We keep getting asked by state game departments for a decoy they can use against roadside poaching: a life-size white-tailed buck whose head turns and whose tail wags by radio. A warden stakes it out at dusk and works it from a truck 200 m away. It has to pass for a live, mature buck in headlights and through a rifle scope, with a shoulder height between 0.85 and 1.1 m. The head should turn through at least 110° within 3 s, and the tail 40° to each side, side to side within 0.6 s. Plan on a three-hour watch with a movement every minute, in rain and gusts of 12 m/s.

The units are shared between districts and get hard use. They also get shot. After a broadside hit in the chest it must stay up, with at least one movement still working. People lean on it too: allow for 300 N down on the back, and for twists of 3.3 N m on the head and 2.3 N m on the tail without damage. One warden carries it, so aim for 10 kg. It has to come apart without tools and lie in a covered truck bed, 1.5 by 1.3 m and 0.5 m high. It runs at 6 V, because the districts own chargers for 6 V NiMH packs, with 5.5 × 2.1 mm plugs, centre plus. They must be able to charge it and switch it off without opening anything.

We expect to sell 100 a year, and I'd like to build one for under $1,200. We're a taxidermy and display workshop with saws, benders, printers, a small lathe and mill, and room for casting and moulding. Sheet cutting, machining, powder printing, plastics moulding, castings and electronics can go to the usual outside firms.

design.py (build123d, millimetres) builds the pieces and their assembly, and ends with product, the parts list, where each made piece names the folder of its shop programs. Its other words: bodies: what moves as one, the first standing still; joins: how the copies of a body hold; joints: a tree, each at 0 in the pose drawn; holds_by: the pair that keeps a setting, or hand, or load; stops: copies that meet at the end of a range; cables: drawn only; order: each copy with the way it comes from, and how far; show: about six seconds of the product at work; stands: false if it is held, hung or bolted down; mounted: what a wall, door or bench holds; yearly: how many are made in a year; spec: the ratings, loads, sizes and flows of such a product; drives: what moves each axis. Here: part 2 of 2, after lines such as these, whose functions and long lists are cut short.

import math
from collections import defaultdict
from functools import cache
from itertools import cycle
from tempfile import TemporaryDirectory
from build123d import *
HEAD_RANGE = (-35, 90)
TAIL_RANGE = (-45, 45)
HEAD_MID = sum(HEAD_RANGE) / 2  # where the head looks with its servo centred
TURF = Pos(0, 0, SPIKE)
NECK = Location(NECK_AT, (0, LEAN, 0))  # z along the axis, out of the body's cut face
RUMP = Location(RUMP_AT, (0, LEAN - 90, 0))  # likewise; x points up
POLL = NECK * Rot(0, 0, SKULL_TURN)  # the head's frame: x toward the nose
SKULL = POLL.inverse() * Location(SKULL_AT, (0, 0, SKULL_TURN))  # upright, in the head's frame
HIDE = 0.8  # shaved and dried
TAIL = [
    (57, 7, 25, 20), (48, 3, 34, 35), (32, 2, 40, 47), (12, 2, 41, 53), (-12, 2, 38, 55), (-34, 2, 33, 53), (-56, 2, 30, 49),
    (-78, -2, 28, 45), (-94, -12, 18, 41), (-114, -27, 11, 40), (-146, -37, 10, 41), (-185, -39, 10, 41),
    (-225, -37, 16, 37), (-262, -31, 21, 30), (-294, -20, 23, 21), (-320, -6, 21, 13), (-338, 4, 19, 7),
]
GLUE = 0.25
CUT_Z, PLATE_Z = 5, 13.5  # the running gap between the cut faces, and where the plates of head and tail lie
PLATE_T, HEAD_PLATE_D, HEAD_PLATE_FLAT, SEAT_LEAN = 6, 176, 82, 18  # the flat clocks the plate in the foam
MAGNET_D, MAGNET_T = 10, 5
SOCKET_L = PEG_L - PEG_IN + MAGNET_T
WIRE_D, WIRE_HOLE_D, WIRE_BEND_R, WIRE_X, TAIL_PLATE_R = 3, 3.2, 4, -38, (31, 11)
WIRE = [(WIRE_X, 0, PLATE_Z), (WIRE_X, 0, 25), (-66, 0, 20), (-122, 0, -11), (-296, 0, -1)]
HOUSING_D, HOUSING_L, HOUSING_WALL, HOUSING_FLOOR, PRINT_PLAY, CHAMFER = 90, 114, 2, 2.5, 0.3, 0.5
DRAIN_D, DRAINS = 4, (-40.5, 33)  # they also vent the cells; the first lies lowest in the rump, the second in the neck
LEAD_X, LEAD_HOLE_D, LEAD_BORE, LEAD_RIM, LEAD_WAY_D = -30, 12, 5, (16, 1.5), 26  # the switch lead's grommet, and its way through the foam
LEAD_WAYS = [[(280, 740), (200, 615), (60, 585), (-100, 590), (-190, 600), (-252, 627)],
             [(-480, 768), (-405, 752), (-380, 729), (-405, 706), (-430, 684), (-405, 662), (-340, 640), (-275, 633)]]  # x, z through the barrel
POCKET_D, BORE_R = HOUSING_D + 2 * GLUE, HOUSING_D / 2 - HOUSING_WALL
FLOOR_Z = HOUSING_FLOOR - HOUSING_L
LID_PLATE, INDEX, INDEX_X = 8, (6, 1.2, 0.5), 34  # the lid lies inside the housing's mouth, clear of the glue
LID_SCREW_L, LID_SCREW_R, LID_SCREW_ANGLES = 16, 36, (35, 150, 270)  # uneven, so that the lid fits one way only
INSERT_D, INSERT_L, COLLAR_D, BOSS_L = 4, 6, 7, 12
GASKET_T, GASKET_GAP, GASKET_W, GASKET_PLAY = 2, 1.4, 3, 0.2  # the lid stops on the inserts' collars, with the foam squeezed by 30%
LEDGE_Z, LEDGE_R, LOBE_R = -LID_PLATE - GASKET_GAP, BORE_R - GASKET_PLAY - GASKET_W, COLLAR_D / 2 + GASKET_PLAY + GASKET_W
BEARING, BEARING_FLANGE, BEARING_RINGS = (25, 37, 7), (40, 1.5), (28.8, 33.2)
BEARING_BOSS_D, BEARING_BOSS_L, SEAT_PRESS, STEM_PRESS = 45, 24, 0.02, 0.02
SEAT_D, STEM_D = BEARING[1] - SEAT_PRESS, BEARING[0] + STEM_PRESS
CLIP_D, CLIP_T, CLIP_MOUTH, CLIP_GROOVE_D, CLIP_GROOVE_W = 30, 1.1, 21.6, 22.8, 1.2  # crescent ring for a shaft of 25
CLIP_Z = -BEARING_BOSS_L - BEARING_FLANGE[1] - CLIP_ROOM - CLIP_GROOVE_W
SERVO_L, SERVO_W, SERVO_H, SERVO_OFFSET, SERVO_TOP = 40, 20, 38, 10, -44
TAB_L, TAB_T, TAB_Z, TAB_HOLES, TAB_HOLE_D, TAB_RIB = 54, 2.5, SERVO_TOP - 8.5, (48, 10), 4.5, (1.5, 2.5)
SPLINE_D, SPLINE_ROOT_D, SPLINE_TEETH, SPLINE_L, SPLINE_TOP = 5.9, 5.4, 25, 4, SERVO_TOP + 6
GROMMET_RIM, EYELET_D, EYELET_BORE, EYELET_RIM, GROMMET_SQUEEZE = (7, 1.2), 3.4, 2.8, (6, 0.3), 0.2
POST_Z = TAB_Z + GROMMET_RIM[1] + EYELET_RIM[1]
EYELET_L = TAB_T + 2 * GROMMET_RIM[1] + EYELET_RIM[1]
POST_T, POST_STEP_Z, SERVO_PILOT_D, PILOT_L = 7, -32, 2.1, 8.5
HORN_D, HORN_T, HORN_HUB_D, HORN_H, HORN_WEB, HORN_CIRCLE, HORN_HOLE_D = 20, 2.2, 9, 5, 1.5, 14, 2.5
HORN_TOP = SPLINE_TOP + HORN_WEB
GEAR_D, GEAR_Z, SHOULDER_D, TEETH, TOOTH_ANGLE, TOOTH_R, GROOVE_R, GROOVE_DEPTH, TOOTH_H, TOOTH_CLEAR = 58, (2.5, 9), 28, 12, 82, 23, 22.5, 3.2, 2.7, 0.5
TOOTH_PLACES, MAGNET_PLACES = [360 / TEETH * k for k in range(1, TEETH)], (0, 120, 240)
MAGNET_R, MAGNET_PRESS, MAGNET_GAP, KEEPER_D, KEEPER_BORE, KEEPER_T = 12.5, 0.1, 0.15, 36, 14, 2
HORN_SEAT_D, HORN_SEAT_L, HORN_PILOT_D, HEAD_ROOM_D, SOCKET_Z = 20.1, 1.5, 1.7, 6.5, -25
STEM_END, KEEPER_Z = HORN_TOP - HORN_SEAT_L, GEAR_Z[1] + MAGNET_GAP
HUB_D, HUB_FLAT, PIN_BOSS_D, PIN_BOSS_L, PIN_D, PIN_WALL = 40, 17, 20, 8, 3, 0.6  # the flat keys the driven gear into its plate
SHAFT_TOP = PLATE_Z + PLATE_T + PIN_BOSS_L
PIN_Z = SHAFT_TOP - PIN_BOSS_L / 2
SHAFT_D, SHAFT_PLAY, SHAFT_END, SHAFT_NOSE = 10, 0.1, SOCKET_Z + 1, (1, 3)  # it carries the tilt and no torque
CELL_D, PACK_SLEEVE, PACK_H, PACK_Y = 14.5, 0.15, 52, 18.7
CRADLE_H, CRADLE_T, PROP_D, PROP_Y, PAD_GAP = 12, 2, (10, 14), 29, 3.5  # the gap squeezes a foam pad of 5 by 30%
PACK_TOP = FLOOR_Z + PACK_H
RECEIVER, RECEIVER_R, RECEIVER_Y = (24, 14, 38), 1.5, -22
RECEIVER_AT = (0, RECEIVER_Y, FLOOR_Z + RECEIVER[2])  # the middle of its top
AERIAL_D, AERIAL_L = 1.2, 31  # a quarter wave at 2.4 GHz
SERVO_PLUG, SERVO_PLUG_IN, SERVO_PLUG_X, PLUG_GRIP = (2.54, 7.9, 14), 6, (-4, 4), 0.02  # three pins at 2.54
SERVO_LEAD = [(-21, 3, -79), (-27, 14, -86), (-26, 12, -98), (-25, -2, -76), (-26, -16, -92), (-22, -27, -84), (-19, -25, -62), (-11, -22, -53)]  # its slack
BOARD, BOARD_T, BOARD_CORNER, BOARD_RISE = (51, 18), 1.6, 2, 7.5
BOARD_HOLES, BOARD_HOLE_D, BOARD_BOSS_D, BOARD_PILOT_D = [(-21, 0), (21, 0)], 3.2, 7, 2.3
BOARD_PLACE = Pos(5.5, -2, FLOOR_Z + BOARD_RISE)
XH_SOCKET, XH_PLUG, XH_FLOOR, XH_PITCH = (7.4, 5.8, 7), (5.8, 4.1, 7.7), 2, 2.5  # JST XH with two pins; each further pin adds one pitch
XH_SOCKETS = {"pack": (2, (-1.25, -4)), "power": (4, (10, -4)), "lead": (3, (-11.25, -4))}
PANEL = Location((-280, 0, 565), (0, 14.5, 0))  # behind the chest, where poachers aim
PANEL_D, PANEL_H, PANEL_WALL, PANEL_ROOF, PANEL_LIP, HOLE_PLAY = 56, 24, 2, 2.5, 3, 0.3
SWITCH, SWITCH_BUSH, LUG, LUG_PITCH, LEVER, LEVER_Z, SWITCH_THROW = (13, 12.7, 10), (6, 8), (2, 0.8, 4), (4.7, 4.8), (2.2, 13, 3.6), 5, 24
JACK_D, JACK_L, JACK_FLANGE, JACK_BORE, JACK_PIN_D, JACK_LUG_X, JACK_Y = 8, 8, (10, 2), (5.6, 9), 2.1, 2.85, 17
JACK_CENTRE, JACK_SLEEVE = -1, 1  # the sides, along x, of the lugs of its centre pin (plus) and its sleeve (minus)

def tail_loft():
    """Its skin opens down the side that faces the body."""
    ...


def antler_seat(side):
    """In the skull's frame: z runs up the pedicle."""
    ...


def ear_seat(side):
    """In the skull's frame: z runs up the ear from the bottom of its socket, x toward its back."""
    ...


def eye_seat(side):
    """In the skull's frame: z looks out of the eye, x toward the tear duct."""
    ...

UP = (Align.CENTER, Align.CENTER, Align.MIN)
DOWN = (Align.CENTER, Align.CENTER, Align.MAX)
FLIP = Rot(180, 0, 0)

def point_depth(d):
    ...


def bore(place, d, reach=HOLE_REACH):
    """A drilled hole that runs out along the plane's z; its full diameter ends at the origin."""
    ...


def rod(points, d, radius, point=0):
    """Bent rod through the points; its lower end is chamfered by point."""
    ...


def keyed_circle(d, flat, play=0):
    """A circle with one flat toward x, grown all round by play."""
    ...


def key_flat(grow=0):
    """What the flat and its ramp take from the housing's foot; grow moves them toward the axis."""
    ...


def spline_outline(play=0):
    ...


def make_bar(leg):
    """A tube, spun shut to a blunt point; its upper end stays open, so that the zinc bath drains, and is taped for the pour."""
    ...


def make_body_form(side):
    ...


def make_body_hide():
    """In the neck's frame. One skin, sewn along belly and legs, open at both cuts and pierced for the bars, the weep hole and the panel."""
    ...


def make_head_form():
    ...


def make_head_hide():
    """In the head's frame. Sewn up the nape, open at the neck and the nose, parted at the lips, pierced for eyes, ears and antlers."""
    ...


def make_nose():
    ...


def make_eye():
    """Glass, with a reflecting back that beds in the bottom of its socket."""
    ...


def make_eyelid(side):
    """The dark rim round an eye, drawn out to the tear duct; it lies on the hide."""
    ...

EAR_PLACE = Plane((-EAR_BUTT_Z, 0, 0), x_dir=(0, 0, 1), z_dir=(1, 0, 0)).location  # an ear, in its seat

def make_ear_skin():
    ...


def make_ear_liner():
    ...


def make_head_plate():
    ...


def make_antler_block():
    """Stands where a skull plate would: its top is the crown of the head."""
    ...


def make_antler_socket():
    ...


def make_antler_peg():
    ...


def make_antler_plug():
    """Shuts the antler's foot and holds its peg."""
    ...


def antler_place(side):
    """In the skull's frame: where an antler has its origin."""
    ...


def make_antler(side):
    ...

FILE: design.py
# ---------------------------------------------------------------- tail
def tail_plate_outline(play=0):
    big, small = (r + play for r in TAIL_PLATE_R)
    sin = (big - small) / -WIRE_X
    way = Vector(-sin, math.sqrt(1 - sin * sin))
    a, b = way * big, Vector(WIRE_X, 0) + way * small
    with BuildSketch() as outline:
        with BuildLine():
            ThreePointArc((a.X, -a.Y), (big, 0), a)
            Line(a, b)
            ThreePointArc(b, (WIRE_X - small, 0), (b.X, -b.Y))
            Line((b.X, -b.Y), (a.X, -a.Y))
        make_face()
    return outline.sketch


def make_tail_plate():
    with BuildPart() as plate:
        with BuildSketch():
            add(tail_plate_outline())
            add(keyed_circle(HUB_D, HUB_FLAT, GLUE), mode=Mode.SUBTRACT)
            with Locations((WIRE_X, 0)):
                Circle(WIRE_HOLE_D / 2, mode=Mode.SUBTRACT)
        extrude(amount=PLATE_T)
    return plate.part


def make_tail_wire():
    return rod(WIRE, WIRE_D, WIRE_BEND_R)


def tail_recess():
    with BuildPart() as recess:
        extrude(tail_plate_outline(GLUE), amount=PLATE_Z + PLATE_T)
        with Locations((0, 0, PLATE_Z + PLATE_T)):
            Cone(HUB_D / 2 + 1, PIN_BOSS_D / 2 + 2, PIN_BOSS_L + 1, align=UP)
    return recess.part


def make_tail_core():
    with BuildPart() as core:
        add(tail_loft().solid(HIDE))
        add([tail_recess(), make_tail_wire()], mode=Mode.SUBTRACT)
    return core.part


TAIL_HOLE = (Plane((0, 0, 8), z_dir=(0, 0, -1)), GEAR_D + 3)


def make_tail_hide():
    """Sewn down its inner side, pierced for the gears, and left open at the tip to drain."""
    with BuildPart() as hide:
        add(tail_loft().skin())
        split(bisect_by=Plane.YZ.offset(TAIL[-1][0] - HIDE))
        add(bore(*TAIL_HOLE), mode=Mode.SUBTRACT)
    return hide.part


# ---------------------------------------------------------------- drive cartridge: made pieces
LID_SCREWS = [Vector(LID_SCREW_R, 0).rotate(Axis.Z, a) for a in LID_SCREW_ANGLES]
SERVO_SCREWS = [Vector(SERVO_OFFSET + i * TAB_HOLES[0] / 2, j * TAB_HOLES[1] / 2) for i in (-1, 1) for j in (-1, 1)]
HORN_SCREWS = [Vector(HORN_CIRCLE / 2, 0).rotate(Axis.Z, 90 * k) for k in range(4)]
BOARD_SCREWS = [(BOARD_PLACE * Pos(*hole)).position for hole in BOARD_HOLES]
GEAR_MAGNETS = [Vector(MAGNET_R, 0).rotate(Axis.Z, a) for a in MAGNET_PLACES]


def pack_outline(play=0):
    row = CELL_D * math.sin(math.radians(60))
    with BuildSketch() as outline:
        Polygon((-CELL_D, 0), (CELL_D, 0), (CELL_D / 2, row), (-CELL_D / 2, row), align=None)
        offset(amount=CELL_D / 2 + PACK_SLEEVE + play)
    return outline.sketch


def ledge_opening():
    """What the gasket and its ledge leave open; they pass inside the lid's screws."""
    with BuildSketch() as opening:
        Circle(LEDGE_R)
        with Locations(LID_SCREWS):
            Circle(LOBE_R, mode=Mode.SUBTRACT)
        fillet([v for v in opening.vertices() if abs(v.Y) > 1], 2)
    return opening.sketch


def make_housing():
    lobe_r, boss_z = LID_SCREW_R - LOBE_R, LEDGE_Z - BOSS_L
    with BuildPart() as ledge:  # its underside slopes, so that it prints without support
        with BuildSketch(Plane.XZ):
            Polygon((lobe_r, LEDGE_Z), (lobe_r, boss_z), (BORE_R, boss_z + lobe_r - BORE_R), (BORE_R, LEDGE_Z), align=None)
        revolve(axis=Axis.Z)
        extrude(ledge_opening(), amount=-HOUSING_L, mode=Mode.SUBTRACT)
    with BuildPart() as key_wall:
        add(key_flat(HOUSING_WALL))
        Cylinder(BORE_R, -FLOOR_Z, align=DOWN, mode=Mode.INTERSECT)
    with BuildPart() as housing:
        Cylinder(HOUSING_D / 2, HOUSING_L, align=DOWN)
        chamfer(housing.faces().sort_by(Axis.Z)[0].edges(), 1)
        CounterSinkHole(BORE_R, BORE_R + CHAMFER, -FLOOR_Z, 90)
        add([key_wall.part, ledge.part])
        add(key_flat(), mode=Mode.SUBTRACT)
        with Locations(Plane.XY.offset(-LID_PLATE)), Locations(LID_SCREWS):
            Cylinder(COLLAR_D / 2, GASKET_GAP, align=DOWN)
            CounterSinkHole(INSERT_D / 2, INSERT_D / 2 + 0.3, LID_SCREW_L - LID_PLATE + 2, 90)
        with BuildSketch(Plane.XY.offset(FLOOR_Z)):  # cradles of the pack and the receiver, slit to drain
            with Locations((0, PACK_Y)):
                add(pack_outline(PRINT_PLAY + CRADLE_T))
                add(pack_outline(PRINT_PLAY), mode=Mode.SUBTRACT)
            with Locations((0, RECEIVER_Y)):
                RectangleRounded(*(v + 2 * (PRINT_PLAY + CRADLE_T) for v in RECEIVER[:2]), RECEIVER_R + CRADLE_T)
                RectangleRounded(*(v + 2 * PRINT_PLAY for v in RECEIVER[:2]), RECEIVER_R, mode=Mode.SUBTRACT)
            with Locations((0, PACK_Y), (0, RECEIVER_Y)):
                Rectangle(HOUSING_D, DRAIN_D, mode=Mode.SUBTRACT)
        extrude(amount=CRADLE_H)
        with Locations(BOARD_SCREWS):
            Cylinder(BOARD_BOSS_D / 2, BOARD_RISE, align=DOWN)
            Hole(BOARD_PILOT_D / 2, PILOT_L)
        for x, d in (*((x, DRAIN_D) for x in DRAINS), (LEAD_X, LEAD_HOLE_D)):
            with Locations((x, 0, FLOOR_Z)):
                Cylinder(d / 2, HOUSING_FLOOR, align=DOWN, mode=Mode.SUBTRACT)
    return housing.part


def make_gasket():
    with BuildPart() as gasket:
        with BuildSketch():
            Circle(BORE_R - GASKET_PLAY)
            add(ledge_opening(), mode=Mode.SUBTRACT)
            with Locations(LID_SCREWS):
                Circle(COLLAR_D / 2 + GASKET_PLAY, mode=Mode.SUBTRACT)
        extrude(amount=GASKET_T)
    return gasket.part


def make_lid():
    near, far = (SERVO_OFFSET + way * (SERVO_L / 2 + PRINT_PLAY) for way in (-1, 1))
    clear = -BEARING_FLANGE[0] / 2 - 1.5
    knee = POST_STEP_Z - near + clear
    with BuildPart() as lid:
        Cylinder(BORE_R - PRINT_PLAY, LID_PLATE, align=DOWN)
        chamfer(lid.edges().filter_by(GeomType.CIRCLE), CHAMFER)
        Cylinder(BEARING_BOSS_D / 2, BEARING_BOSS_L, align=DOWN)
        with BuildSketch(Plane.XZ):  # servo seat: a web ties both posts to the boss, and one steps round the lower bearing
            Polygon((clear, -LID_PLATE), (clear - POST_T, -LID_PLATE), (clear - POST_T, POST_Z + POST_T), (clear, POST_Z),
                    (near, POST_Z), (near, knee), (clear, POST_STEP_Z), align=None)
            with Locations((far, -LID_PLATE)):
                Rectangle(POST_T, -POST_Z - LID_PLATE, align=(Align.MIN, Align.MAX))
                Rectangle(far - clear, BEARING_BOSS_L - LID_PLATE, align=Align.MAX)
        extrude(amount=SERVO_W / 2, both=True)
        with Locations((0, PROP_Y, -LID_PLATE)):  # keeps the pack in its cradle
            Cone(*(d / 2 for d in PROP_D), -PACK_TOP - PAD_GAP - LID_PLATE, align=DOWN)
        with Locations((0, 0, POST_Z)):
            with Locations((SERVO_OFFSET, 0)):  # room for the ribs on the servo's lugs
                Box(TAB_L + 2, TAB_RIB[0] + 1.5, TAB_RIB[1], align=UP, mode=Mode.SUBTRACT)
            with Locations(SERVO_SCREWS):
                Cylinder(SERVO_PILOT_D / 2, PILOT_L, align=UP, mode=Mode.SUBTRACT)
        Hole(SEAT_D / 2, BEARING_BOSS_L)
        chamfer([edge for edge in lid.edges().filter_by(GeomType.CIRCLE) if math.isclose(edge.radius, SEAT_D / 2)], CHAMFER)
        with Locations(LID_SCREWS):
            CounterSinkHole(1.7, 3.36, LID_PLATE, 90)
        with Locations((INDEX_X, 0)):  # the drive gear's uncut land stands here with the servo centred
            Box(*INDEX, align=DOWN, mode=Mode.SUBTRACT)
    return lid.part


def vee(low, high):
    """Across a tooth, between two heights: the flanks that both gears share."""
    half = lambda z: (z - GEAR_Z[1] + GROOVE_DEPTH) * math.tan(math.radians(TOOTH_ANGLE / 2))
    tip = [(-half(low), low), (half(low), low)] if half(low) > 0.01 else [(0, low)]
    return [(-half(high), high), *tip, (half(high), high)]


def drive_gear_profile():
    """Radius and height, from the end of the stem up to the toothed face."""
    stem, shoulder, rim = STEM_D / 2, SHOULDER_D / 2, GEAR_D / 2
    return [(stem - CHAMFER, STEM_END), (stem, STEM_END + CHAMFER), (stem, BEARING_FLANGE[1]), (shoulder, BEARING_FLANGE[1]), (shoulder, GEAR_Z[0]), (rim, GEAR_Z[0]), (rim, GEAR_Z[1])]


def make_drive_gear():
    """Its stem runs in the lid's bearings and is screwed to the servo's horn; the shaft of the head or tail plugs into its bore."""
    top, r, room = GEAR_Z[1], SHAFT_D / 2, HEAD_ROOM_D / 2
    section = vee(top - GROOVE_DEPTH, top)
    with BuildPart() as groove:
        with BuildSketch(Plane.YZ.offset(GROOVE_R)):
            Polygon(*section, align=None)
        extrude(amount=GEAR_D / 2 - GROOVE_R + 1, dir=(1, 0, 0))
        with Locations((GROOVE_R, 0, top)):
            Cone(0, section[-1][0], GROOVE_DEPTH, align=DOWN)
    with BuildPart() as gear:
        with BuildSketch(Plane.XZ):
            Polygon(*drive_gear_profile(), (r + 2 * CHAMFER, top), (r, top - 2 * CHAMFER), (r, SOCKET_Z), (room, SOCKET_Z - point_depth(SHAFT_D - HEAD_ROOM_D)),
                    (room, HORN_TOP), (HORN_SEAT_D / 2, HORN_TOP), (HORN_SEAT_D / 2, STEM_END), align=None)
            with Locations((CLIP_GROOVE_D / 2, CLIP_Z)):
                Rectangle(STEM_D - CLIP_GROOVE_D, CLIP_GROOVE_W, align=Align.MIN, mode=Mode.SUBTRACT)
        revolve(axis=Axis.Z)
        add([Rot(0, 0, angle) * groove.part for angle in TOOTH_PLACES], mode=Mode.SUBTRACT)
        with Locations((0, 0, top)), Locations(GEAR_MAGNETS):
            Hole((MAGNET_D - MAGNET_PRESS) / 2, MAGNET_T)
        add([bore(seat, HORN_PILOT_D, PILOT_L) for seat in horn_pilots()], mode=Mode.SUBTRACT)
    return gear.part


def horn_pilots():
    return [Plane((at.X, at.Y, HORN_TOP + PILOT_L), z_dir=(0, 0, -1)) for at in HORN_SCREWS]


def make_driven_gear():
    """Its hub is keyed into the plate of the head or tail; the keeper ring lies inside its teeth."""
    face = GEAR_Z[1] + TOOTH_CLEAR
    with BuildPart() as tooth:
        with BuildSketch(Plane.YZ.offset(TOOTH_R)):
            Polygon(*vee(face - TOOTH_H, face), align=None)
        extrude(amount=GEAR_D / 2 - TOOTH_R, dir=(1, 0, 0))
    with BuildPart() as gear:
        with Locations((0, 0, face)):
            Cylinder(GEAR_D / 2, PLATE_Z - face, align=UP)
            Cylinder(PIN_BOSS_D / 2, SHAFT_TOP - face, align=UP)
        add([Rot(0, 0, angle) * tooth.part for angle in TOOTH_PLACES])
        Cylinder(GEAR_D / 2, SHAFT_TOP, align=UP, mode=Mode.INTERSECT)
        extrude(Pos(0, 0, PLATE_Z) * keyed_circle(HUB_D, HUB_FLAT), amount=PLATE_T, dir=(0, 0, 1))
        chamfer(gear.faces().filter_by_position(Axis.Z, PLATE_Z + PLATE_T, PLATE_Z + PLATE_T)[0].outer_wire().edges(), CHAMFER)
        with Locations((0, 0, KEEPER_Z)):
            Cylinder(KEEPER_D / 2 + GLUE, KEEPER_T + MAGNET_GAP, align=UP, mode=Mode.SUBTRACT)
        with Locations((0, 0, SHAFT_TOP)):
            CounterSinkHole(SHAFT_D / 2, SHAFT_D / 2 + CHAMFER, SHAFT_TOP, 90)
        with Locations(Plane.YZ), Locations((0, PIN_Z)):
            Hole(PIN_D / 2)
    return gear.part


def make_keeper_ring():
    with BuildPart() as ring:
        with BuildSketch():
            Circle(KEEPER_D / 2)
            Circle(KEEPER_BORE / 2, mode=Mode.SUBTRACT)
        extrude(amount=KEEPER_T)
    return ring.part


def make_shaft():
    r = (SHAFT_D - SHAFT_PLAY) / 2
    with BuildPart() as shaft:
        with BuildSketch(Plane.XZ):
            Polygon((0, SHAFT_END), (r - SHAFT_NOSE[0], SHAFT_END), (r, SHAFT_END + SHAFT_NOSE[1]), (r, SHAFT_TOP - CHAMFER), (r - CHAMFER, SHAFT_TOP), (0, SHAFT_TOP), align=None)
        revolve(axis=Axis.Z)
        with Locations(Plane.YZ), Locations((0, PIN_Z)):
            Hole(PIN_D / 2)
    return shaft.part


def make_fuse_board():
    with BuildPart() as board:
        with BuildSketch() as outline:
            Rectangle(*BOARD)
            chamfer(outline.vertices().group_by(Axis.Y)[-1], BOARD_CORNER)
            with Locations(BOARD_HOLES):
                Circle(BOARD_HOLE_D / 2, mode=Mode.SUBTRACT)
        extrude(amount=BOARD_T)
    return board.part


# ---------------------------------------------------------------- switch panel
def panel_outside(play=0):
    r = PANEL_D / 2 + play
    with BuildPart() as outside:
        with BuildSketch(Plane.XZ):
            Polygon((0, 0), (r + PANEL_LIP, 0), (r + PANEL_LIP, 1), (r, 1 + PANEL_LIP), (r, PANEL_H - 1), (r - 1, PANEL_H), (0, PANEL_H), align=None)
        revolve(axis=Axis.Z)
    return outside.part


def make_switch_panel():
    """A cup whose roof carries the switch and both charging sockets, out of the rain and within the belly's outline."""
    r = PANEL_D / 2 - PANEL_WALL
    with BuildPart() as panel:
        add(panel_outside())
        Cylinder(r, PANEL_H - PANEL_ROOF, align=UP, mode=Mode.SUBTRACT)
        Cone(r + PANEL_LIP, r, PANEL_LIP, align=UP, mode=Mode.SUBTRACT)
        for y, d in ((0, SWITCH_BUSH[0]), (JACK_Y, JACK_D), (-JACK_Y, JACK_D)):
            with Locations((0, y, PANEL_H)):
                Hole((d + HOLE_PLAY) / 2, PANEL_ROOF)
    return panel.part


# ---------------------------------------------------------------- bought units
def make_servo_case():
    with BuildPart() as case:
        with BuildSketch(Plane.XY.offset(SERVO_TOP)):
            with Locations((SERVO_OFFSET, 0)):
                RectangleRounded(SERVO_L, SERVO_W, 1.5)
        extrude(amount=-SERVO_H)
        with BuildSketch(Plane.XY.offset(TAB_Z)):
            with Locations((SERVO_OFFSET, 0)):
                RectangleRounded(TAB_L, SERVO_W - 1, 2)
            with Locations(SERVO_SCREWS):
                Circle(TAB_HOLE_D / 2, mode=Mode.SUBTRACT)
        extrude(amount=-TAB_T)
        with Locations((SERVO_OFFSET, 0, TAB_Z)):
            Box(TAB_L, *TAB_RIB, align=UP)
        with Locations((0, 0, SPLINE_TOP - SPLINE_L)):
            Cylinder(6.5, SPLINE_TOP - SPLINE_L - SERVO_TOP, align=DOWN)
            Hole(3.03, 8)
        with Locations((0, 0, SERVO_TOP - 6)):
            Cylinder(7.5, 3.1, align=DOWN, mode=Mode.SUBTRACT)
    return case.part


def make_servo_output():
    with BuildPart() as output:
        extrude(Pos(0, 0, SPLINE_TOP) * spline_outline(), amount=SPLINE_L, dir=(0, 0, -1))
        with Locations((0, 0, SPLINE_TOP - SPLINE_L)):
            Cylinder(3, 9, align=DOWN)
        with Locations((0, 0, SERVO_TOP - 6.05)):
            Cylinder(7.2, 3, align=DOWN)
        with Locations((0, 0, SPLINE_TOP)):
            Hole(1.5, 7)
    return output.part


def make_horn():
    with BuildPart() as horn:
        with Locations((0, 0, HORN_TOP)):
            Cylinder(HORN_D / 2, HORN_T, align=DOWN)
            Cylinder(HORN_HUB_D / 2, HORN_H, align=DOWN)
            Hole(1.6)
            with Locations(HORN_SCREWS):
                Hole(HORN_HOLE_D / 2)
        extrude(Pos(0, 0, SPLINE_TOP) * spline_outline(0.02), amount=SPLINE_L, dir=(0, 0, -1), mode=Mode.SUBTRACT)
    return horn.part


def make_grommet(hole, wall, inside, rim, proud=0):
    """In a wall whose top is at z = 0; its lower rim is thicker by proud."""
    with BuildPart() as grommet:
        with Locations((0, 0, rim[1])):
            Cylinder(rim[0] / 2, wall + 2 * rim[1] + proud, align=DOWN)
        Cylinder(rim[0], wall, align=DOWN, mode=Mode.SUBTRACT)
        Cylinder(hole / 2, wall, align=DOWN)
        Hole(inside / 2)
    return grommet.part


def make_eyelet():
    with BuildPart() as eyelet:
        Cylinder(EYELET_RIM[0] / 2, EYELET_RIM[1], align=DOWN)
        Cylinder(EYELET_D / 2, EYELET_L, align=DOWN)
        Hole(EYELET_BORE / 2)
    return eyelet.part


def make_bearing_outer():
    """With its seals. The flange stands on z = 0, and the ring runs down from its top."""
    with BuildPart() as ring:
        Cylinder(BEARING_FLANGE[0] / 2, BEARING_FLANGE[1], align=UP)
        with Locations((0, 0, BEARING_FLANGE[1])):
            Cylinder(BEARING[1] / 2, BEARING[2], align=DOWN)
            Hole(BEARING_RINGS[0] / 2 + 0.03)
        with Locations((0, 0, BEARING_FLANGE[1]), (0, 0, BEARING_FLANGE[1] - BEARING[2])):
            Cylinder(BEARING_RINGS[1] / 2, 0.6, mode=Mode.SUBTRACT)
    return ring.part


def make_bearing_inner():
    with BuildPart() as ring:
        with Locations((0, 0, BEARING_FLANGE[1])):
            Cylinder(BEARING_RINGS[0] / 2, BEARING[2], align=DOWN)
            Hole(BEARING[0] / 2)
    return ring.part


def make_clip():
    with BuildPart() as clip:
        with BuildSketch():
            Circle(CLIP_D / 2)
            Circle(CLIP_GROOVE_D / 2, mode=Mode.SUBTRACT)
            Rectangle(CLIP_MOUTH, CLIP_D, align=(Align.CENTER, Align.MIN), mode=Mode.SUBTRACT)
        extrude(amount=CLIP_T)
    return clip.part


def make_pack():
    with BuildPart() as pack:
        extrude(pack_outline(), amount=PACK_H, dir=(0, 0, 1))
        fillet([edge for face in pack.faces().filter_by(Axis.Z) for edge in face.edges()], 1)
    return pack.part


def make_pad():
    """As it sits, squeezed onto the pack."""
    with BuildPart() as pad:
        Cylinder(PROP_D[0] / 2, PAD_GAP + 0.2, align=DOWN)
    return pad.part


def plug_outline(size, play=0):
    """One corner is cut off, so that the plug goes in one way only."""
    with BuildSketch() as outline:
        Rectangle(size[0] + 2 * play, size[1] + 2 * play)
        chamfer(outline.vertices().sort_by(Axis((0, 0, 0), (1, 1, 0)))[-1], 1)
    return outline.sketch


def make_plug(size):
    with BuildPart() as plug:
        extrude(plug_outline(size), amount=size[2])
    return plug.part


def make_receiver():
    with BuildPart() as receiver:
        Box(*RECEIVER, align=DOWN)
        fillet(receiver.edges().filter_by(Axis.Z), RECEIVER_R)
        for x in SERVO_PLUG_X:
            extrude(Pos(x, 0) * plug_outline(SERVO_PLUG, -PLUG_GRIP), amount=-SERVO_PLUG_IN, mode=Mode.SUBTRACT)
        with Locations((RECEIVER[0] / 2 - 2, 0, 0)):
            Cylinder(AERIAL_D / 2, AERIAL_L, align=UP)
    return receiver.part


def xh(size, name):
    return (size[0] + (XH_SOCKETS[name][0] - 2) * XH_PITCH, *size[1:])


def xh_end(name):
    """From the middle of a socket to its outermost pins."""
    return (XH_SOCKETS[name][0] - 1) * XH_PITCH / 2


def make_board_socket(name):
    with BuildPart() as socket:
        Box(*xh(XH_SOCKET, name), align=UP)
        extrude(Pos(0, 0, XH_FLOOR) * plug_outline(xh(XH_PLUG, name), -PLUG_GRIP), amount=XH_SOCKET[2], mode=Mode.SUBTRACT)
    return socket.part


def make_switch_case():
    """The panel lies on z = 0; the slot in the bush ends the lever's throw."""
    lean = math.radians(SWITCH_THROW / 2)
    foot, top = (LEVER[0] / 2 / math.cos(lean) + rise * math.tan(lean) for rise in (0, SWITCH_BUSH[1] - LEVER_Z))
    with BuildPart() as case:
        Box(*SWITCH, align=DOWN)
        Cylinder(SWITCH_BUSH[0] / 2, SWITCH_BUSH[1], align=UP)
        with Locations((0, 0, -SWITCH[2])), GridLocations(*LUG_PITCH, 3, 2):
            Box(*LUG, align=DOWN)
        with Locations((0, 0, LEVER_Z)):
            Sphere(LEVER[2] / 2 + 0.03, mode=Mode.SUBTRACT)
        with BuildSketch(Plane.XZ):
            Polygon((-foot, LEVER_Z), (foot, LEVER_Z), (top, SWITCH_BUSH[1]), (-top, SWITCH_BUSH[1]), align=None)
        extrude(amount=LEVER[0] / 2 + 0.05, both=True, mode=Mode.SUBTRACT)
    return case.part


def make_switch_lever():
    with BuildPart() as lever:
        Sphere(LEVER[2] / 2)
        Cylinder(LEVER[0] / 2, LEVER[1], align=UP)
        with Locations((0, 0, LEVER[1])):
            Sphere(LEVER[2] / 2)
    return lever.part


def make_jack():
    """The panel's face lies at z = 0."""
    with BuildPart() as jack:
        Cylinder(JACK_FLANGE[0] / 2, JACK_FLANGE[1], align=UP)
        Cylinder(JACK_D / 2, JACK_L, align=DOWN)
        with Locations((0, 0, -JACK_L)):
            Cylinder(JACK_LUG_X + LUG[1] / 2, 1, align=DOWN)
            with GridLocations(2 * JACK_LUG_X - LUG[1], 0, 2, 1):
                Box(LUG[1], LUG[0], LUG[2] + 1, align=DOWN)
        with Locations((0, 0, JACK_FLANGE[1] - JACK_BORE[1])):
            Cylinder(JACK_BORE[0] / 2, JACK_BORE[1], align=UP, mode=Mode.SUBTRACT)
            Cylinder(JACK_PIN_D / 2, JACK_BORE[1] - 1, align=UP)
    return jack.part

# ---------------------------------------------------------------- standard parts
def make_pan_screw(d, length, head_d, head_h, point):
    with BuildPart() as screw:
        with BuildSketch(Plane.XZ):
            Polygon((0, -length), (d / 2 - point / 2, -length), (d / 2, point - length), (d / 2, 0), (head_d / 2, 0), (head_d / 2, head_h / 2),
                    (0.3 * head_d, head_h), (0, head_h), align=None)
        revolve(axis=Axis.Z)
        with Locations((0, 0, head_h)), PolarLocations(0, 2, angular_range=180):
            Box(head_d / 2, head_d / 8, 0.6 * head_h, align=DOWN, mode=Mode.SUBTRACT)
    return screw.part


def make_lid_screw():
    with BuildPart() as screw:
        with BuildSketch(Plane.XZ):
            Polygon((0, -LID_SCREW_L), (1.2, -LID_SCREW_L), (1.5, 0.3 - LID_SCREW_L), (1.5, -1.86), (3.36, 0), (0, 0), align=None)
        revolve(axis=Axis.Z)
        with BuildSketch():
            RegularPolygon(1, 6, major_radius=False)
        extrude(amount=-1.3, mode=Mode.SUBTRACT)
    return screw.part


def make_insert():
    with BuildPart() as insert:
        Cylinder(INSERT_D / 2, INSERT_L, align=DOWN)
        Hole(1.5)
    return insert.part


def make_magnet():
    with BuildPart() as magnet:
        Cylinder(MAGNET_D / 2, MAGNET_T, align=UP)
        chamfer(magnet.edges().filter_by(GeomType.CIRCLE), 0.2)
    return magnet.part


def make_spring_pin():
    """As it sits, sprung shut to its hole."""
    with BuildPart() as pin:
        Cylinder(PIN_D / 2, PIN_BOSS_D)
        chamfer(pin.edges().filter_by(GeomType.CIRCLE), PIN_WALL / 2)
        Hole(PIN_D / 2 - PIN_WALL)
        Box(PIN_D, PIN_WALL / 2, PIN_BOSS_D, align=(Align.MIN, Align.CENTER, Align.CENTER), mode=Mode.SUBTRACT)
    return pin.part


def make_thin_nut(d, across, height):
    with BuildPart() as nut:
        with BuildSketch():
            RegularPolygon(across / 2, 6, major_radius=False)
            Circle(d / 2, mode=Mode.SUBTRACT)
        extrude(amount=height)
    return nut.part


# ---------------------------------------------------------------- places
HEAD_PLACE = TURF * POLL
FACE = HEAD_PLACE * SKULL
TAIL_PLACE = TURF * RUMP
DRIVES = [TURF * NECK, TAIL_PLACE]
OUTPUTS = [DRIVES[0] * Rot(0, 0, -HEAD_MID), TAIL_PLACE]  # what turns with each servo; x is the lid's index with the servo centred
SIDES = (1, -1)
EARS = [FACE * ear_seat(side).location * EAR_PLACE for side in SIDES]
SEATS = [FACE * antler_seat(side).location for side in SIDES]
BEARING_PLACES = [Location(), Pos(0, 0, -BEARING_BOSS_L) * FLIP]
XH_PLACES = {name: BOARD_PLACE * Pos(*at, BOARD_T) for name, (_, at) in XH_SOCKETS.items()}
PANEL_PLACE = TURF * PANEL
SWITCH_PLACE = PANEL_PLACE * Pos(0, 0, PANEL_H) * FLIP
JACK_PLACES = [PANEL_PLACE * Pos(0, side * JACK_Y, PANEL_H - PANEL_ROOF) * FLIP for side in SIDES]
PLUG_PLACES = [Pos(RECEIVER_AT) * Pos(x, 0, -SERVO_PLUG_IN) for x in SERVO_PLUG_X]


def in_drives(piece, *places):
    return [drive * place * piece for drive in DRIVES for place in places or [Location()]]


def on_outputs(piece, *places):
    return [output * place * piece for output in OUTPUTS for place in places or [Location()]]


if __name__ == "__main__":
    eye, ear_skin, ear_liner, socket, peg = make_eye(), make_ear_skin(), make_ear_liner(), make_antler_socket(), make_antler_peg()
    magnet, plug = make_magnet(), make_antler_plug()
    horn_screws = [Pos(at.X, at.Y, HORN_TOP - HORN_T) * FLIP for at in HORN_SCREWS]
    at_lugs = lambda z: [Pos(at.X, at.Y, z) for at in SERVO_SCREWS]
    board_screws = [BOARD_PLACE * Pos(*at, BOARD_T) for at in BOARD_HOLES]
    assembly = Compound(children=[
        TURF * make_body_form(1),  # Body form left-1
        TURF * make_body_form(-1),  # Body form right-1
        TURF * make_bar("hind left"),  # Hind bar left-1
        TURF * make_bar("hind right"),  # Hind bar right-1
        TURF * make_bar("fore left"),  # Fore bar left-1
        TURF * make_bar("fore right"),  # Fore bar right-1
        TURF * NECK * make_body_hide(),  # Body hide-1
        FACE * make_head_form(),  # Head form-1
        HEAD_PLACE * make_head_hide(),  # Head hide-1
        OUTPUTS[0] * Pos(0, 0, PLATE_Z) * make_head_plate(),  # Head plate-1
        FACE * make_nose(),  # Nose-1
        *[FACE * eye_seat(side).location * eye for side in SIDES],  # Eye
        FACE * make_eyelid(1),  # Eyelid left-1
        FACE * make_eyelid(-1),  # Eyelid right-1
        *[place * ear_skin for place in EARS],  # Ear skin
        *[place * ear_liner for place in EARS],  # Ear liner
        FACE * make_antler_block(),  # Antler block-1
        *[seat * socket for seat in SEATS],  # Antler socket
        *[seat * Pos(0, 0, -SOCKET_L) * magnet for seat in SEATS],  # Magnet
        *[seat * peg for seat in SEATS],  # Antler peg
        *[seat * plug for seat in SEATS],  # Antler plug
        FACE * antler_place(1) * make_antler(1),  # Antler left-1
        FACE * antler_place(-1) * make_antler(-1),  # Antler right-1
        TAIL_PLACE * make_tail_core(),  # Tail core-1
        TAIL_PLACE * make_tail_wire(),  # Tail wire-1
        TAIL_PLACE * Pos(0, 0, PLATE_Z) * make_tail_plate(),  # Tail plate-1
        TAIL_PLACE * make_tail_hide(),  # Tail hide-1
        *in_drives(make_housing()),  # Housing
        *in_drives(make_insert(), *[Pos(at.X, at.Y, -LID_PLATE) for at in LID_SCREWS]),  # Insert
        *in_drives(make_lid()),  # Lid
        *in_drives(make_lid_screw(), *[Pos(at) for at in LID_SCREWS]),  # Lid screw
        *in_drives(make_gasket(), Pos(0, 0, LEDGE_Z)),  # Gasket
        *in_drives(make_bearing_outer(), *BEARING_PLACES),  # Bearing outer ring
        *on_outputs(make_bearing_inner(), *BEARING_PLACES),  # Bearing inner ring
        *in_drives(make_servo_case()),  # Servo case
        *on_outputs(make_servo_output()),  # Servo output
        *in_drives(make_grommet(TAB_HOLE_D, TAB_T, EYELET_D, GROMMET_RIM, GROMMET_SQUEEZE), *at_lugs(TAB_Z)),  # Servo grommet
        *in_drives(make_eyelet(), *at_lugs(POST_Z)),  # Servo eyelet
        *in_drives(make_pan_screw(2.6, 13, 4.9, 2.16, 2.1), *[at * FLIP for at in at_lugs(POST_Z - EYELET_L)]),  # Servo screw
        *on_outputs(make_horn()),  # Horn
        *on_outputs(make_pan_screw(2.2, 9.5, 4.2, 1.8, 1.8), *horn_screws),  # Horn screw
        *on_outputs(make_drive_gear()),  # Drive gear
        *on_outputs(magnet, *[Pos(at.X, at.Y, GEAR_Z[1] - MAGNET_T) for at in GEAR_MAGNETS]),  # Gear magnet
        *in_drives(make_clip(), Pos(0, 0, CLIP_Z + (CLIP_GROOVE_W - CLIP_T) / 2)),  # Retaining ring
        *on_outputs(make_pan_screw(3, 6, 5.6, 2.4, 0.4), Pos(0, 0, HORN_TOP)),  # Hub screw
        *on_outputs(make_shaft()),  # Shaft
        *on_outputs(make_driven_gear()),  # Driven gear
        *on_outputs(make_spring_pin(), Pos(0, 0, PIN_Z) * Rot(0, 90, 0)),  # Spring pin
        *on_outputs(make_keeper_ring(), Pos(0, 0, KEEPER_Z)),  # Keeper ring
        *in_drives(make_pack(), Pos(0, PACK_Y, FLOOR_Z)),  # Battery pack
        *in_drives(make_pad(), Pos(0, PROP_Y, PACK_TOP + PAD_GAP)),  # Pad
        *in_drives(make_receiver(), Pos(RECEIVER_AT)),  # Receiver
        *in_drives(make_plug(SERVO_PLUG), *PLUG_PLACES),  # Receiver plug
        *in_drives(make_fuse_board(), BOARD_PLACE),  # Fuse board
        *in_drives(make_pan_screw(2.9, 9.5, 5.5, 2.4, 2.3), *board_screws),  # Board screw
        *in_drives(make_board_socket("pack"), XH_PLACES["pack"]),  # Board socket
        *in_drives(make_plug(xh(XH_PLUG, "pack")), XH_PLACES["pack"] * Pos(0, 0, XH_FLOOR)),  # Board plug
        *in_drives(make_board_socket("power"), XH_PLACES["power"]),  # Power socket
        *in_drives(make_plug(xh(XH_PLUG, "power")), XH_PLACES["power"] * Pos(0, 0, XH_FLOOR)),  # Power plug
        *in_drives(make_board_socket("lead"), XH_PLACES["lead"]),  # Lead socket
        *in_drives(make_plug(xh(XH_PLUG, "lead")), XH_PLACES["lead"] * Pos(0, 0, XH_FLOOR)),  # Lead plug
        *in_drives(make_grommet(LEAD_HOLE_D, HOUSING_FLOOR, LEAD_BORE, LEAD_RIM), Pos(LEAD_X, 0, FLOOR_Z)),  # Lead grommet
        PANEL_PLACE * make_switch_panel(),  # Switch panel-1
        SWITCH_PLACE * make_switch_case(),  # Switch case-1
        SWITCH_PLACE * Pos(0, 0, LEVER_Z) * Rot(0, SWITCH_THROW / 2, 0) * make_switch_lever(),  # Switch lever-1
        SWITCH_PLACE * Pos(0, 0, PANEL_ROOF) * make_thin_nut(SWITCH_BUSH[0], 10, 3),  # Switch nut-1
        *[place * make_jack() for place in JACK_PLACES],  # Charging socket
        *[place * Pos(0, 0, -PANEL_ROOF) * FLIP * make_thin_nut(JACK_D, 13, 4) for place in JACK_PLACES],  # Socket nut
    ])


# ---------------------------------------------------------------- product
def spot(place, *point):
    return [round(v, 2) for v in (place * Pos(*point)).position]


def way(place, *direction):
    return [round(v, 5) for v in (place * Pos(*direction)).position - place.position]


def copies(name, drive, each):
    """The copies of a piece that belong to drive 1 (head) or 2 (tail)."""
    return [f"{name}-{(drive - 1) * each + k + 1}" for k in range(each)]


def put(names, place=TURF, direction=(0, 0, 1), travel=40):
    return {"put": [names] if isinstance(names, str) else names, "from": way(place, *direction), "travel": travel}


def wrap(hide):
    """A hide comes laid open along its seams; it is put wet round its form, glued and sewn shut, and dries there."""
    return {"put": [hide], "in_place": "opened"}


def pour(foam, place, direction=(0, 0, 1), travel=80):
    return put(foam, place, direction, travel)


def turning(n):
    single = ("Servo output", "Horn", "Drive gear", "Hub screw", "Retaining ring", "Shaft", "Driven gear", "Spring pin", "Keeper ring")
    return [*[f"{name}-{n}" for name in single], *copies("Horn screw", n, 4), *copies("Gear magnet", n, 3), *copies("Bearing inner ring", n, 2)]


def drive_joins(n):
    sockets, plugs = ([f"{name} {part}-{n}" for name in ("Board", "Power", "Lead")] for part in ("socket", "plug"))
    return [
        *[[f"Housing-{n}", f"Body form {side}-1", "glue"] for side in ("left", "right")],
        *[[insert, f"Housing-{n}", "press"] for insert in copies("Insert", n, 3)],  # knurled, and sunk in hot
        [f"Lead grommet-{n}", f"Housing-{n}", "snap"],
        *[[f"{part}-{n}", f"Housing-{n}", "glue"] for part in ("Gasket", "Receiver")],  # both on double-sided tape
        *[[ring, f"Lid-{n}", "press"] for ring in copies("Bearing outer ring", n, 2)],
        *[[part, f"Drive gear-{n}", "press"] for part in (*copies("Bearing inner ring", n, 2), *copies("Gear magnet", n, 3))],
        [f"Retaining ring-{n}", f"Drive gear-{n}", "snap"],
        *[[grommet, f"Servo case-{n}", "snap"] for grommet in copies("Servo grommet", n, 4)],
        [f"Pad-{n}", f"Lid-{n}", "glue"],
        *[[plug, f"Receiver-{n}", "press"] for plug in copies("Receiver plug", n, 2)],  # held by their contacts' springs
        *[[socket, f"Fuse board-{n}", "solder"] for socket in sockets],
        *[[plug, socket, "press"] for plug, socket in zip(plugs, sockets)],  # held by their friction latch
        *[[f"Spring pin-{n}", part, "press"] for part in (f"Shaft-{n}", f"Driven gear-{n}")],
        *[[f"{part}-{n}", f"Driven gear-{n}", "glue"] for part in ("Shaft", "Keeper ring")],
        *[[magnet, f"Keeper ring-{n}", "magnet"] for magnet in copies("Gear magnet", n, 3)],
    ]


def cartridge_steps(n):
    at, below = DRIVES[n - 1], (0, 0, -1)
    bearings = list(zip(copies("Bearing outer ring", n, 2), copies("Bearing inner ring", n, 2)))
    return [
        {"group": f"board {n}", "steps": [{"put": [f"Fuse board-{n}"]}, put([f"Board socket-{n}", f"Power socket-{n}", f"Lead socket-{n}"], at)]},
        {"group": f"housing {n}", "steps": [
            {"put": [f"Housing-{n}"]}, put(copies("Insert", n, 3), at), put(f"Gasket-{n}", at), put(f"Lead grommet-{n}", at, below),
            put(f"@board {n}", at, travel=120), put(copies("Board screw", n, 2), at, travel=120),
            put(f"Battery pack-{n}", at, travel=120), put(f"Receiver-{n}", at, travel=120), put([f"Board plug-{n}", f"Power plug-{n}"], at, travel=120)]},
        # The switch lead is drawn up through the barrel and the housing's floor; then the housing is glued in, without its lid.
        put(f"@housing {n}", at, travel=130), put([f"Lead plug-{n}", *copies("Receiver plug", n, 2)], at, travel=120),
        {"group": f"gear {n}", "steps": [
            {"put": [f"Drive gear-{n}"]}, put(copies("Gear magnet", n, 3), at), put(f"Horn-{n}", at, below), put(copies("Horn screw", n, 4), at, below)]},
        {"group": f"servo {n}", "steps": [
            {"put": [f"Servo case-{n}", f"Servo output-{n}"]}, put(copies("Servo grommet", n, 4), at), put(copies("Servo eyelet", n, 4), at)]},
        # The servo is run to mid-travel, and its spline enters the horn with the gear's uncut land at the lid's index.
        # The hub screw, with threadlocker, centres it on the gear before its lugs are screwed down.
        {"group": f"lid {n}", "steps": [
            {"put": [f"Lid-{n}"]}, put(list(bearings[0]), at), {"put": list(bearings[1]), "path": [way(at, 0, 0, -6), way(at, 0, -60, 0)]},
            put(f"@gear {n}", at, travel=50), put(f"Retaining ring-{n}", at, (0, -1, 0), 50), put(f"Pad-{n}", at, below),
            put(f"@servo {n}", at, below), put(f"Hub screw-{n}", at, travel=60), put(copies("Servo screw", n, 4), at, below)]},
        put(f"@lid {n}", at, travel=100), put(copies("Lid screw", n, 3), at),
        # The keeper ring's glue sets with the gears in mesh and a shim on the magnets, which gives the air gap.
        {"group": f"spindle {n}", "steps": [
            {"put": [f"Driven gear-{n}"]}, put(f"Keeper ring-{n}", at, below), put(f"Shaft-{n}", at, below, 30), put(f"Spring pin-{n}", OUTPUTS[n - 1], (1, 0, 0))]},
    ]


def wire(d, colour, *points):
    """Each point is a place, a point there, and the way that the wire runs if that is set."""
    return {"d": d, "finish": colour + " plastic", "through": [["body", spot(at, *point), *[way(at, *along) for along in rest]] for at, point, *rest in points]}


def leads(n):
    at, jack, side = DRIVES[n - 1], JACK_PLACES[n - 1], SIDES[n - 1]
    up, down = (0, 0, 1), (0, 0, -1)
    pack_in, power_out, lead_in = ((place * Pos(0, 0, XH_FLOOR + XH_PLUG[2])).position for place in XH_PLACES.values())
    servo_in, power_in = ((place * Pos(0, 0, SERVO_PLUG[2])).position for place in PLUG_PLACES)
    inside = lambda *points: [(at, point) for point in points]
    out = []
    for colour, k in (("red", 1), ("black", -1)):
        pack_pin, power_pin = (Vector(k * xh_end(name), 0, 0) for name in ("pack", "power"))
        way_down = inside((22, 21 + k, PACK_TOP + 8), (28, 17 + k, -66), (25, 14 + k, -82), (14, 3 + k, -86))
        out.append(wire(1.5, colour, (at, (14, PACK_Y + 2 + k, PACK_TOP), up), *way_down, (at, pack_in + pack_pin, down)))
        way_up = inside((17 + k, -14, -84), (18 + k, -19 + k, -68), (12, -26 + k, -56))
        out.append(wire(1.3, colour, (at, power_out + power_pin, up), *way_up, (at, power_in + Vector(0, 1.3 * (k - 1), 0), down)))
    servo_out = Vector(SERVO_OFFSET - SERVO_L / 2, 0, SERVO_TOP - SERVO_H + 4)
    for colour, k in (("brown", -1), ("red", 0), ("orange", 1)):
        core = Vector(0, 1.3 * k, 0)
        slack = inside(*[Vector(point) + Vector(0.9 * k, 0.9 * k, 0) for point in SERVO_LEAD])
        out.append(wire(1.3, colour, (at, servo_out + core, (-1, 0, 0)), *slack, (at, servo_in + core, down)))
    lug = lambda k: (SWITCH_PLACE, (k * LUG_PITCH[0], -side * LUG_PITCH[1] / 2, -SWITCH[2] - LUG[2]), up)
    jack_lug = lambda k: (jack, (k * (JACK_LUG_X - LUG[1] / 2), 0, -JACK_L - 1 - LUG[2]), up)
    for colour, k, end in (("red", 1, lug(0)), ("black", 0, jack_lug(JACK_SLEEVE)), ("white", -1, lug(-1))):
        apart = 1.6 * k
        barrel = [(TURF, (x, side * 12 + apart, z)) for x, z in LEAD_WAYS[n - 1]]
        out.append(wire(1.6, colour, (at, lead_in + Vector(k * XH_PITCH, 0, 0), up), (at, (-18, apart - 3, -86)), (at, (LEAD_X, apart, FLOOR_Z + 8), down),
                        (at, (LEAD_X, apart, FLOOR_Z - 20), down), *barrel, end))
    out.append(wire(1.3, "red", (*lug(1)[:2], down), (PANEL_PLACE, (2, side * 10, PANEL_H + 24)), jack_lug(JACK_CENTRE)))
    return out


COAT = "#97806e leather"
SERVO = "splash-proof wide-angle standard servo, 180 degrees, metal gears 275:1, 4.8 to 7.4 V, 2 N m and 2.5 A at 6 V, with potentiometer"
TOGGLE = "sealed miniature toggle switch, double pole on-on, 5 A"
BALL_BEARING = "stainless flanged ball bearing F6805-2RS, 25 x 37 x 7, sealed"
made = lambda folder, material, finish: {"folder": folder, "material": material, "finish": finish}
bought = lambda name, finish, material, grams: {"bought": name, "finish": finish, "material": material, "grams": grams}

product = {
    "name": "Robotic decoy deer",
    "yearly": 100,
    "pieces": {
        "Body form left": made("body_form_left", "foam", "#e3d49a foam"),
        "Body form right": made("body_form_right", "foam", "#e3d49a foam"),
        "Hind bar left": made("hind_bar_left", "structural steel S355", "zinc steel"),
        "Hind bar right": made("hind_bar_right", "structural steel S355", "zinc steel"),
        "Fore bar left": made("fore_bar_left", "structural steel S355", "zinc steel"),
        "Fore bar right": made("fore_bar_right", "structural steel S355", "zinc steel"),
        "Body hide": made("body_hide", "leather", COAT),
        "Head form": made("head_form", "foam", "#e3d49a foam"),
        "Head hide": made("head_hide", "leather", COAT),
        "Head plate": made("head_plate", "plywood", "plywood"),
        "Nose": made("nose", "PA12", "#181616 plastic"),
        "Eye": bought("reflective glass deer eye 25 mm", "#120c08 plastic", "glass", 16),
        "Eyelid left": made("eyelid_left", "PA12", "#181616 plastic"),
        "Eyelid right": made("eyelid_right", "PA12", "#181616 plastic"),
        "Ear skin": made("ear_skin", "leather", COAT),
        "Ear liner": made("ear_liner", "PA12", "#ece2da plastic"),
        "Antler block": made("antler_block", "PA12", "#d9d2c0 plastic"),
        "Antler socket": made("antler_socket", "mild steel S235", "zinc steel"),
        "Magnet": {"bought": f"MAGNET {MAGNET_D}x{MAGNET_T}"},
        "Antler peg": made("antler_peg", "structural steel S355", "zinc steel"),
        "Antler plug": made("antler_plug", "PA12", "#d9d2c0 plastic"),
        "Antler left": made("antler_left", "PA6", "#d8bd9c plastic"),
        "Antler right": made("antler_right", "PA6", "#d8bd9c plastic"),
        "Tail core": made("tail_core", "foam", "#e3d49a foam"),
        "Tail wire": made("tail_wire", "mild steel S235", "zinc steel"),
        "Tail plate": made("tail_plate", "plywood", "plywood"),
        "Tail hide": made("tail_hide", "leather", "#866650 leather"),
        "Housing": made("housing", "ABS", "#3a3d40 plastic"),
        "Insert": {"bought": "INSERT M3x6"},
        "Lid": made("lid", "ABS", "#3a3d40 plastic"),
        "Lid screw": {"bought": f"ISO10642 M3x{LID_SCREW_L}"},
        "Gasket": made("gasket", "foam", "black rubber"),
        "Bearing outer ring": bought(BALL_BEARING, "stainless steel", "steel", 15),
        "Bearing inner ring": bought(BALL_BEARING, "stainless steel", "steel", 9),
        "Servo case": bought(SERVO, "black plastic", "PA6", 54),
        "Servo output": {**bought(SERVO, "brass", "brass", 6), "threads": [{"male": False, "d": 3, "pitch": 0.5, "from": [0, 0, SPLINE_TOP], "to": [0, 0, SPLINE_TOP - 7]}]},
        "Servo grommet": bought("rubber servo grommet for a hole of 4.5", "black rubber", "rubber EPDM", 0.1),
        "Servo eyelet": bought("brass servo eyelet 3.4 x 5.2", "brass", "brass", 0.2),
        "Servo screw": {"bought": "TAPPING 2.6x13"},
        "Horn": bought("aluminium disc horn for a 25-tooth servo spline, 20 mm", "aluminium", "aluminium 6061-T6", 2),
        "Horn screw": {"bought": "TAPPING 2.2x9.5"},
        "Drive gear": made("drive_gear", "acetal (POM)", "white plastic"),
        "Gear magnet": {"bought": f"MAGNET {MAGNET_D}x{MAGNET_T}"},
        "Retaining ring": bought("crescent retaining ring for a shaft of 25, pushed on from the side", "stainless steel", "stainless spring steel 301", 1.5),
        "Hub screw": {"bought": "ISO7045 M3x6"},
        "Shaft": made("shaft", "stainless steel 303", "stainless steel"),
        "Driven gear": made("driven_gear", "PA12", "white plastic"),
        "Spring pin": bought("slotted spring pin ISO 8752, 3 x 20", "stainless steel", "stainless spring steel 301", 0.7),
        "Keeper ring": made("keeper_ring", "stainless steel 430", "stainless steel"),
        "Battery pack": bought("NiMH receiver battery pack, 5 AA cells, 6 V 2000 mAh, with leads", "#2f7a46 plastic", "steel", 140),
        "Pad": bought("self-adhesive EPDM foam pad 10 x 5", "black rubber", "foam", 0.1),
        "Receiver": bought("2.4 GHz radio-control receiver, 3.5 to 9 V 30 mA, holds position on loss of signal", "#24457a plastic", "ABS", 8),
        "Receiver plug": bought("keyed servo plug, 3 pins at 2.54, 3 A", "black plastic", "PA6", 0.4),
        "Fuse board": made("fuse_board", "FR4", "green"),
        "Board screw": {"bought": "TAPPING 2.9x9.5"},
        "Board socket": bought("JST B2B-XH-A header, 3 A", "white plastic", "PA6", 0.3),
        "Board plug": bought("JST XHP-2 plug, 3 A", "white plastic", "PA6", 0.2),
        "Power socket": bought("JST B4B-XH-A header, 3 A", "white plastic", "PA6", 0.5),
        "Power plug": bought("JST XHP-4 plug, 3 A", "white plastic", "PA6", 0.4),
        "Lead socket": bought("JST B3B-XH-A header, 3 A", "white plastic", "PA6", 0.4),
        "Lead plug": bought("JST XHP-3 plug, 3 A", "white plastic", "PA6", 0.3),
        "Lead grommet": bought("slit rubber cable grommet for a hole of 12, bore 5", "black rubber", "rubber EPDM", 0.8),
        "Switch panel": made("switch_panel", "ABS", "#6f5f52 plastic"),
        "Switch case": {**bought(TOGGLE, "zinc steel", "steel", 5),
                        "threads": [{"male": True, "d": SWITCH_BUSH[0], "pitch": 0.75, "from": [0, 0, 0], "to": [0, 0, SWITCH_BUSH[1]]}]},
        "Switch lever": bought(TOGGLE, "blackened steel", "brass", 0.8),
        "Switch nut": {"bought": "ISO4035 M6x0.75"},
        "Charging socket": {"bought": "JACK 5.5x2.1"},
        "Socket nut": {"bought": "ISO4035 M8x1"},
    },
    # Head and tail pull off their magnets for transport; in mesh, each stands as one body with its drive's gear
    "bodies": {
        "body": ["Body form left-1"],
        "head": [*turning(1), "Head form-1", "Head hide-1", "Head plate-1", "Nose-1", "Antler block-1",
                 *[f"{name} {side}-1" for name in ("Eyelid", "Antler") for side in ("left", "right")],
                 *[f"{name}-{n}" for name in ("Eye", "Ear skin", "Ear liner", "Antler socket", "Magnet", "Antler peg", "Antler plug") for n in (1, 2)]],
        "tail": [*turning(2), "Tail core-1", "Tail wire-1", "Tail plate-1", "Tail hide-1"],
        "switch": ["Switch lever-1"],
    },
    "joins": [
        *[[f"Body form {side}-1", f"{end} bar {side}-1", "overmould"] for side in ("left", "right") for end in ("Hind", "Fore")],
        ["Body form left-1", "Body form right-1", "glue"],
        *[[part, f"Body form {side}-1", "glue"] for part in ("Body hide-1", "Switch panel-1") for side in ("left", "right")],
        *[[part, "Head form-1", "glue"] for part in ("Head hide-1", "Head plate-1", "Nose-1", "Antler block-1", "Eye-1", "Eye-2", "Ear liner-1", "Ear liner-2")],
        *[join for n, side in ((1, "left"), (2, "right")) for join in (
            [f"Eyelid {side}-1", "Head hide-1", "glue"], [f"Ear skin-{n}", f"Ear liner-{n}", "glue"], [f"Ear skin-{n}", "Head form-1", "glue"],
            [f"Antler socket-{n}", "Antler block-1", "glue"], [f"Magnet-{n}", "Antler block-1", "glue"],
            [f"Antler plug-{n}", f"Antler {side}-1", "glue"], [f"Antler peg-{n}", f"Antler plug-{n}", "glue"], [f"Antler peg-{n}", f"Magnet-{n}", "magnet"])],
        ["Driven gear-1", "Head plate-1", "glue"],
        ["Tail core-1", "Tail wire-1", "overmould"],
        *[[part, "Tail core-1", "glue"] for part in ("Tail plate-1", "Tail hide-1")],
        *[[part, "Tail plate-1", "glue"] for part in ("Driven gear-2", "Tail wire-1")],
        *drive_joins(1), *drive_joins(2),
    ],
    "joints": [
        {"name": "head", "type": "hinge", "on": "body", "moves": "head", "at": spot(DRIVES[0], 0, 0, 0), "axis": way(DRIVES[0], 0, 0, 1), "range": list(HEAD_RANGE)},
        {"name": "tail", "type": "hinge", "on": "body", "moves": "tail", "at": spot(DRIVES[1], 0, 0, 0), "axis": way(DRIVES[1], 0, 0, 1), "range": list(TAIL_RANGE)},
        {"name": "switch", "type": "hinge", "on": "body", "moves": "switch", "at": spot(SWITCH_PLACE, 0, 0, LEVER_Z), "axis": way(SWITCH_PLACE, 0, 1, 0),
         "range": [-SWITCH_THROW, 0], "holds_by": ["Switch case-1", "Switch lever-1"]},
    ],
    "stops": [{"joint": "switch", "at": end, "between": ["Switch case-1", "Switch lever-1"]} for end in (-SWITCH_THROW, 0)],
    # The transmitter slows the head, and sets the ends of both ranges: 62.5 and 45 degrees to each side of the servos' centres.
    "drives": [
        {"joint": "head", "by": ["Servo case-1", "Servo output-1"], "rated": 0.65, "peak": 1.7, "speed": 60, "brake": False},
        {"joint": "tail", "by": ["Servo case-2", "Servo output-2"], "rated": 0.65, "peak": 1.7, "speed": 220, "brake": False},
    ],
    # Each cartridge has its own supply and its own pole of the switch, so no wire crosses a joint:
    #   6 V rail, 2.2 A at stall: pack -> red and black leads -> J1 of the fuse board -> resettable fuse, which holds 1 A and trips at 1.8 A,
    #   so that a blocked servo is cut off -> J3 -> red wire (AWG 22, 0.33 mm2) through the barrel -> the switch under the belly, which is the stop
    #   and cuts both drives -> white wire -> J3 -> J2 -> red and black leads -> receiver. A run-down pack (5.5 V) still gives it 4.5 V at stall.
    #   J1 has two pins, J3 three and J2 four, of which only the outer two are wired: a narrower plug that is forced into J2 closes no circuit.
    #   Switched off, each pole joins its pack to its charging socket (0.2 A, through the fuse): red to the centre pin, black to the sleeve, on both.
    #   Both plugs on the receiver have plus on the middle pin, and ground on the outer pin away from the key.
    #   Servo (motor, driver and potentiometer): ground, supply and pulses from the receiver, through the brown, red and orange cores of its lead,
    #   whose slack lies below all that turns. The aerial stands on the receiver, inside the plastic housing and away from the bars.
    "cables": [*leads(1), *leads(2)],
    "order": [
        {"put": ["Hind bar right-1", "Fore bar right-1"]},
        pour("Body form right-1", TURF, (0, -1, 0), 200),
        {"group": "left half", "steps": [{"put": ["Hind bar left-1", "Fore bar left-1"]}, pour("Body form left-1", TURF, (0, 1, 0), 200)]},
        put("@left half", direction=(0, 1, 0), travel=200),
        wrap("Body hide-1"),
        {"group": "panel", "steps": [
            {"put": ["Switch panel-1"]},
            {"put": ["Switch case-1", "Switch lever-1"], "path": [way(SWITCH_PLACE, 0, 0, -9), way(SWITCH_PLACE, -3, 0, -9), way(SWITCH_PLACE, 0, 0, -20)]},
            {"put": ["Switch nut-1"], "path": [way(SWITCH_PLACE, 0, 0, 6), way(SWITCH_PLACE, 4, 0, 15), way(SWITCH_PLACE, 0, 0, 20)]},
            put(copies("Charging socket", 1, 2), SWITCH_PLACE), put(copies("Socket nut", 1, 2), PANEL_PLACE)]},
        put("@panel", SWITCH_PLACE, travel=60),
        *cartridge_steps(1), *cartridge_steps(2),
        {"group": "block", "steps": [
            {"put": ["Antler block-1"]}, *[put(f"{name}-{n}", seat, travel=50) for n, seat in zip((1, 2), SEATS) for name in ("Antler socket", "Magnet")]]},
        *[{"group": f"ear {n}", "steps": [{"put": [f"Ear liner-{n}"]}, wrap(f"Ear skin-{n}")]} for n in (1, 2)],
        {"group": "head", "steps": [
            {"put": ["Head form-1"]}, put("@block", FACE, travel=80), put("Head plate-1", HEAD_PLACE, (0, 0, -1)),
            *[put(f"Eye-{n}", FACE * eye_seat(side).location) for n, side in zip((1, 2), SIDES)], wrap("Head hide-1"),
            *[put(f"Eyelid {name}-1", FACE * eye_seat(side).location) for name, side in zip(("left", "right"), SIDES)],
            put("Nose-1", HEAD_PLACE, (1, 0, 0)), *[put(f"@ear {n}", ear, (1, 0, 0), 60) for n, ear in zip((1, 2), EARS)],
            put("@spindle 1", HEAD_PLACE, (0, 0, -1))]},
        put("@head", HEAD_PLACE, travel=60),
        {"group": "tail", "steps": [
            {"put": ["Tail wire-1"]}, pour("Tail core-1", TAIL_PLACE), put("Tail plate-1", TAIL_PLACE, (0, 0, -1)), wrap("Tail hide-1"),
            put("@spindle 2", TAIL_PLACE, (0, 0, -1))]},
        put("@tail", TAIL_PLACE, travel=60),
        *[step for n, side, seat in zip((1, 2), ("left", "right"), SEATS) for step in (
            {"group": f"{side} antler", "steps": [{"put": [f"Antler {side}-1"]}, *[put(f"Antler {part}-{n}", seat, (0, 0, -1)) for part in ("plug", "peg")]]},
            put(f"@{side} antler", seat, travel=50))],
    ],
    "show": [
        {"move": {"head": 85}, "seconds": 1.6},
        {"move": {"tail": 45}, "seconds": 0.35}, {"move": {"tail": -45}, "seconds": 0.6}, {"move": {"tail": 0}, "seconds": 0.35},
        {"move": {"head": -30}, "seconds": 2.1},
        {"move": {"head": -10, "tail": -40}, "seconds": 0.45}, {"move": {"head": 0, "tail": 40}, "seconds": 0.55}, {"move": {"tail": 0}, "seconds": 0.35},
    ],
    "stands": False,  # it is staked into the soil by its bars
    "mounted": [f"{end} bar {side}-1" for side in ("left", "right") for end in ("Hind", "Fore")],
    # Loads: each joint as its gears let go, and a hand that pushes the spikes in, on the withers or between two arches of the back.
    "spec": {"grams": 10000, "volts": 6, "loads": [
        {"joint": "head", "newton_metres": 3.3}, {"joint": "tail", "newton_metres": 2.3},
        *[{"on": "Body hide-1", "newtons": 300, "way": [0, 0, -1], "at": spot(TURF, x, 0, z)} for x, z in ((100, 968), (-150, 976))]]},
}
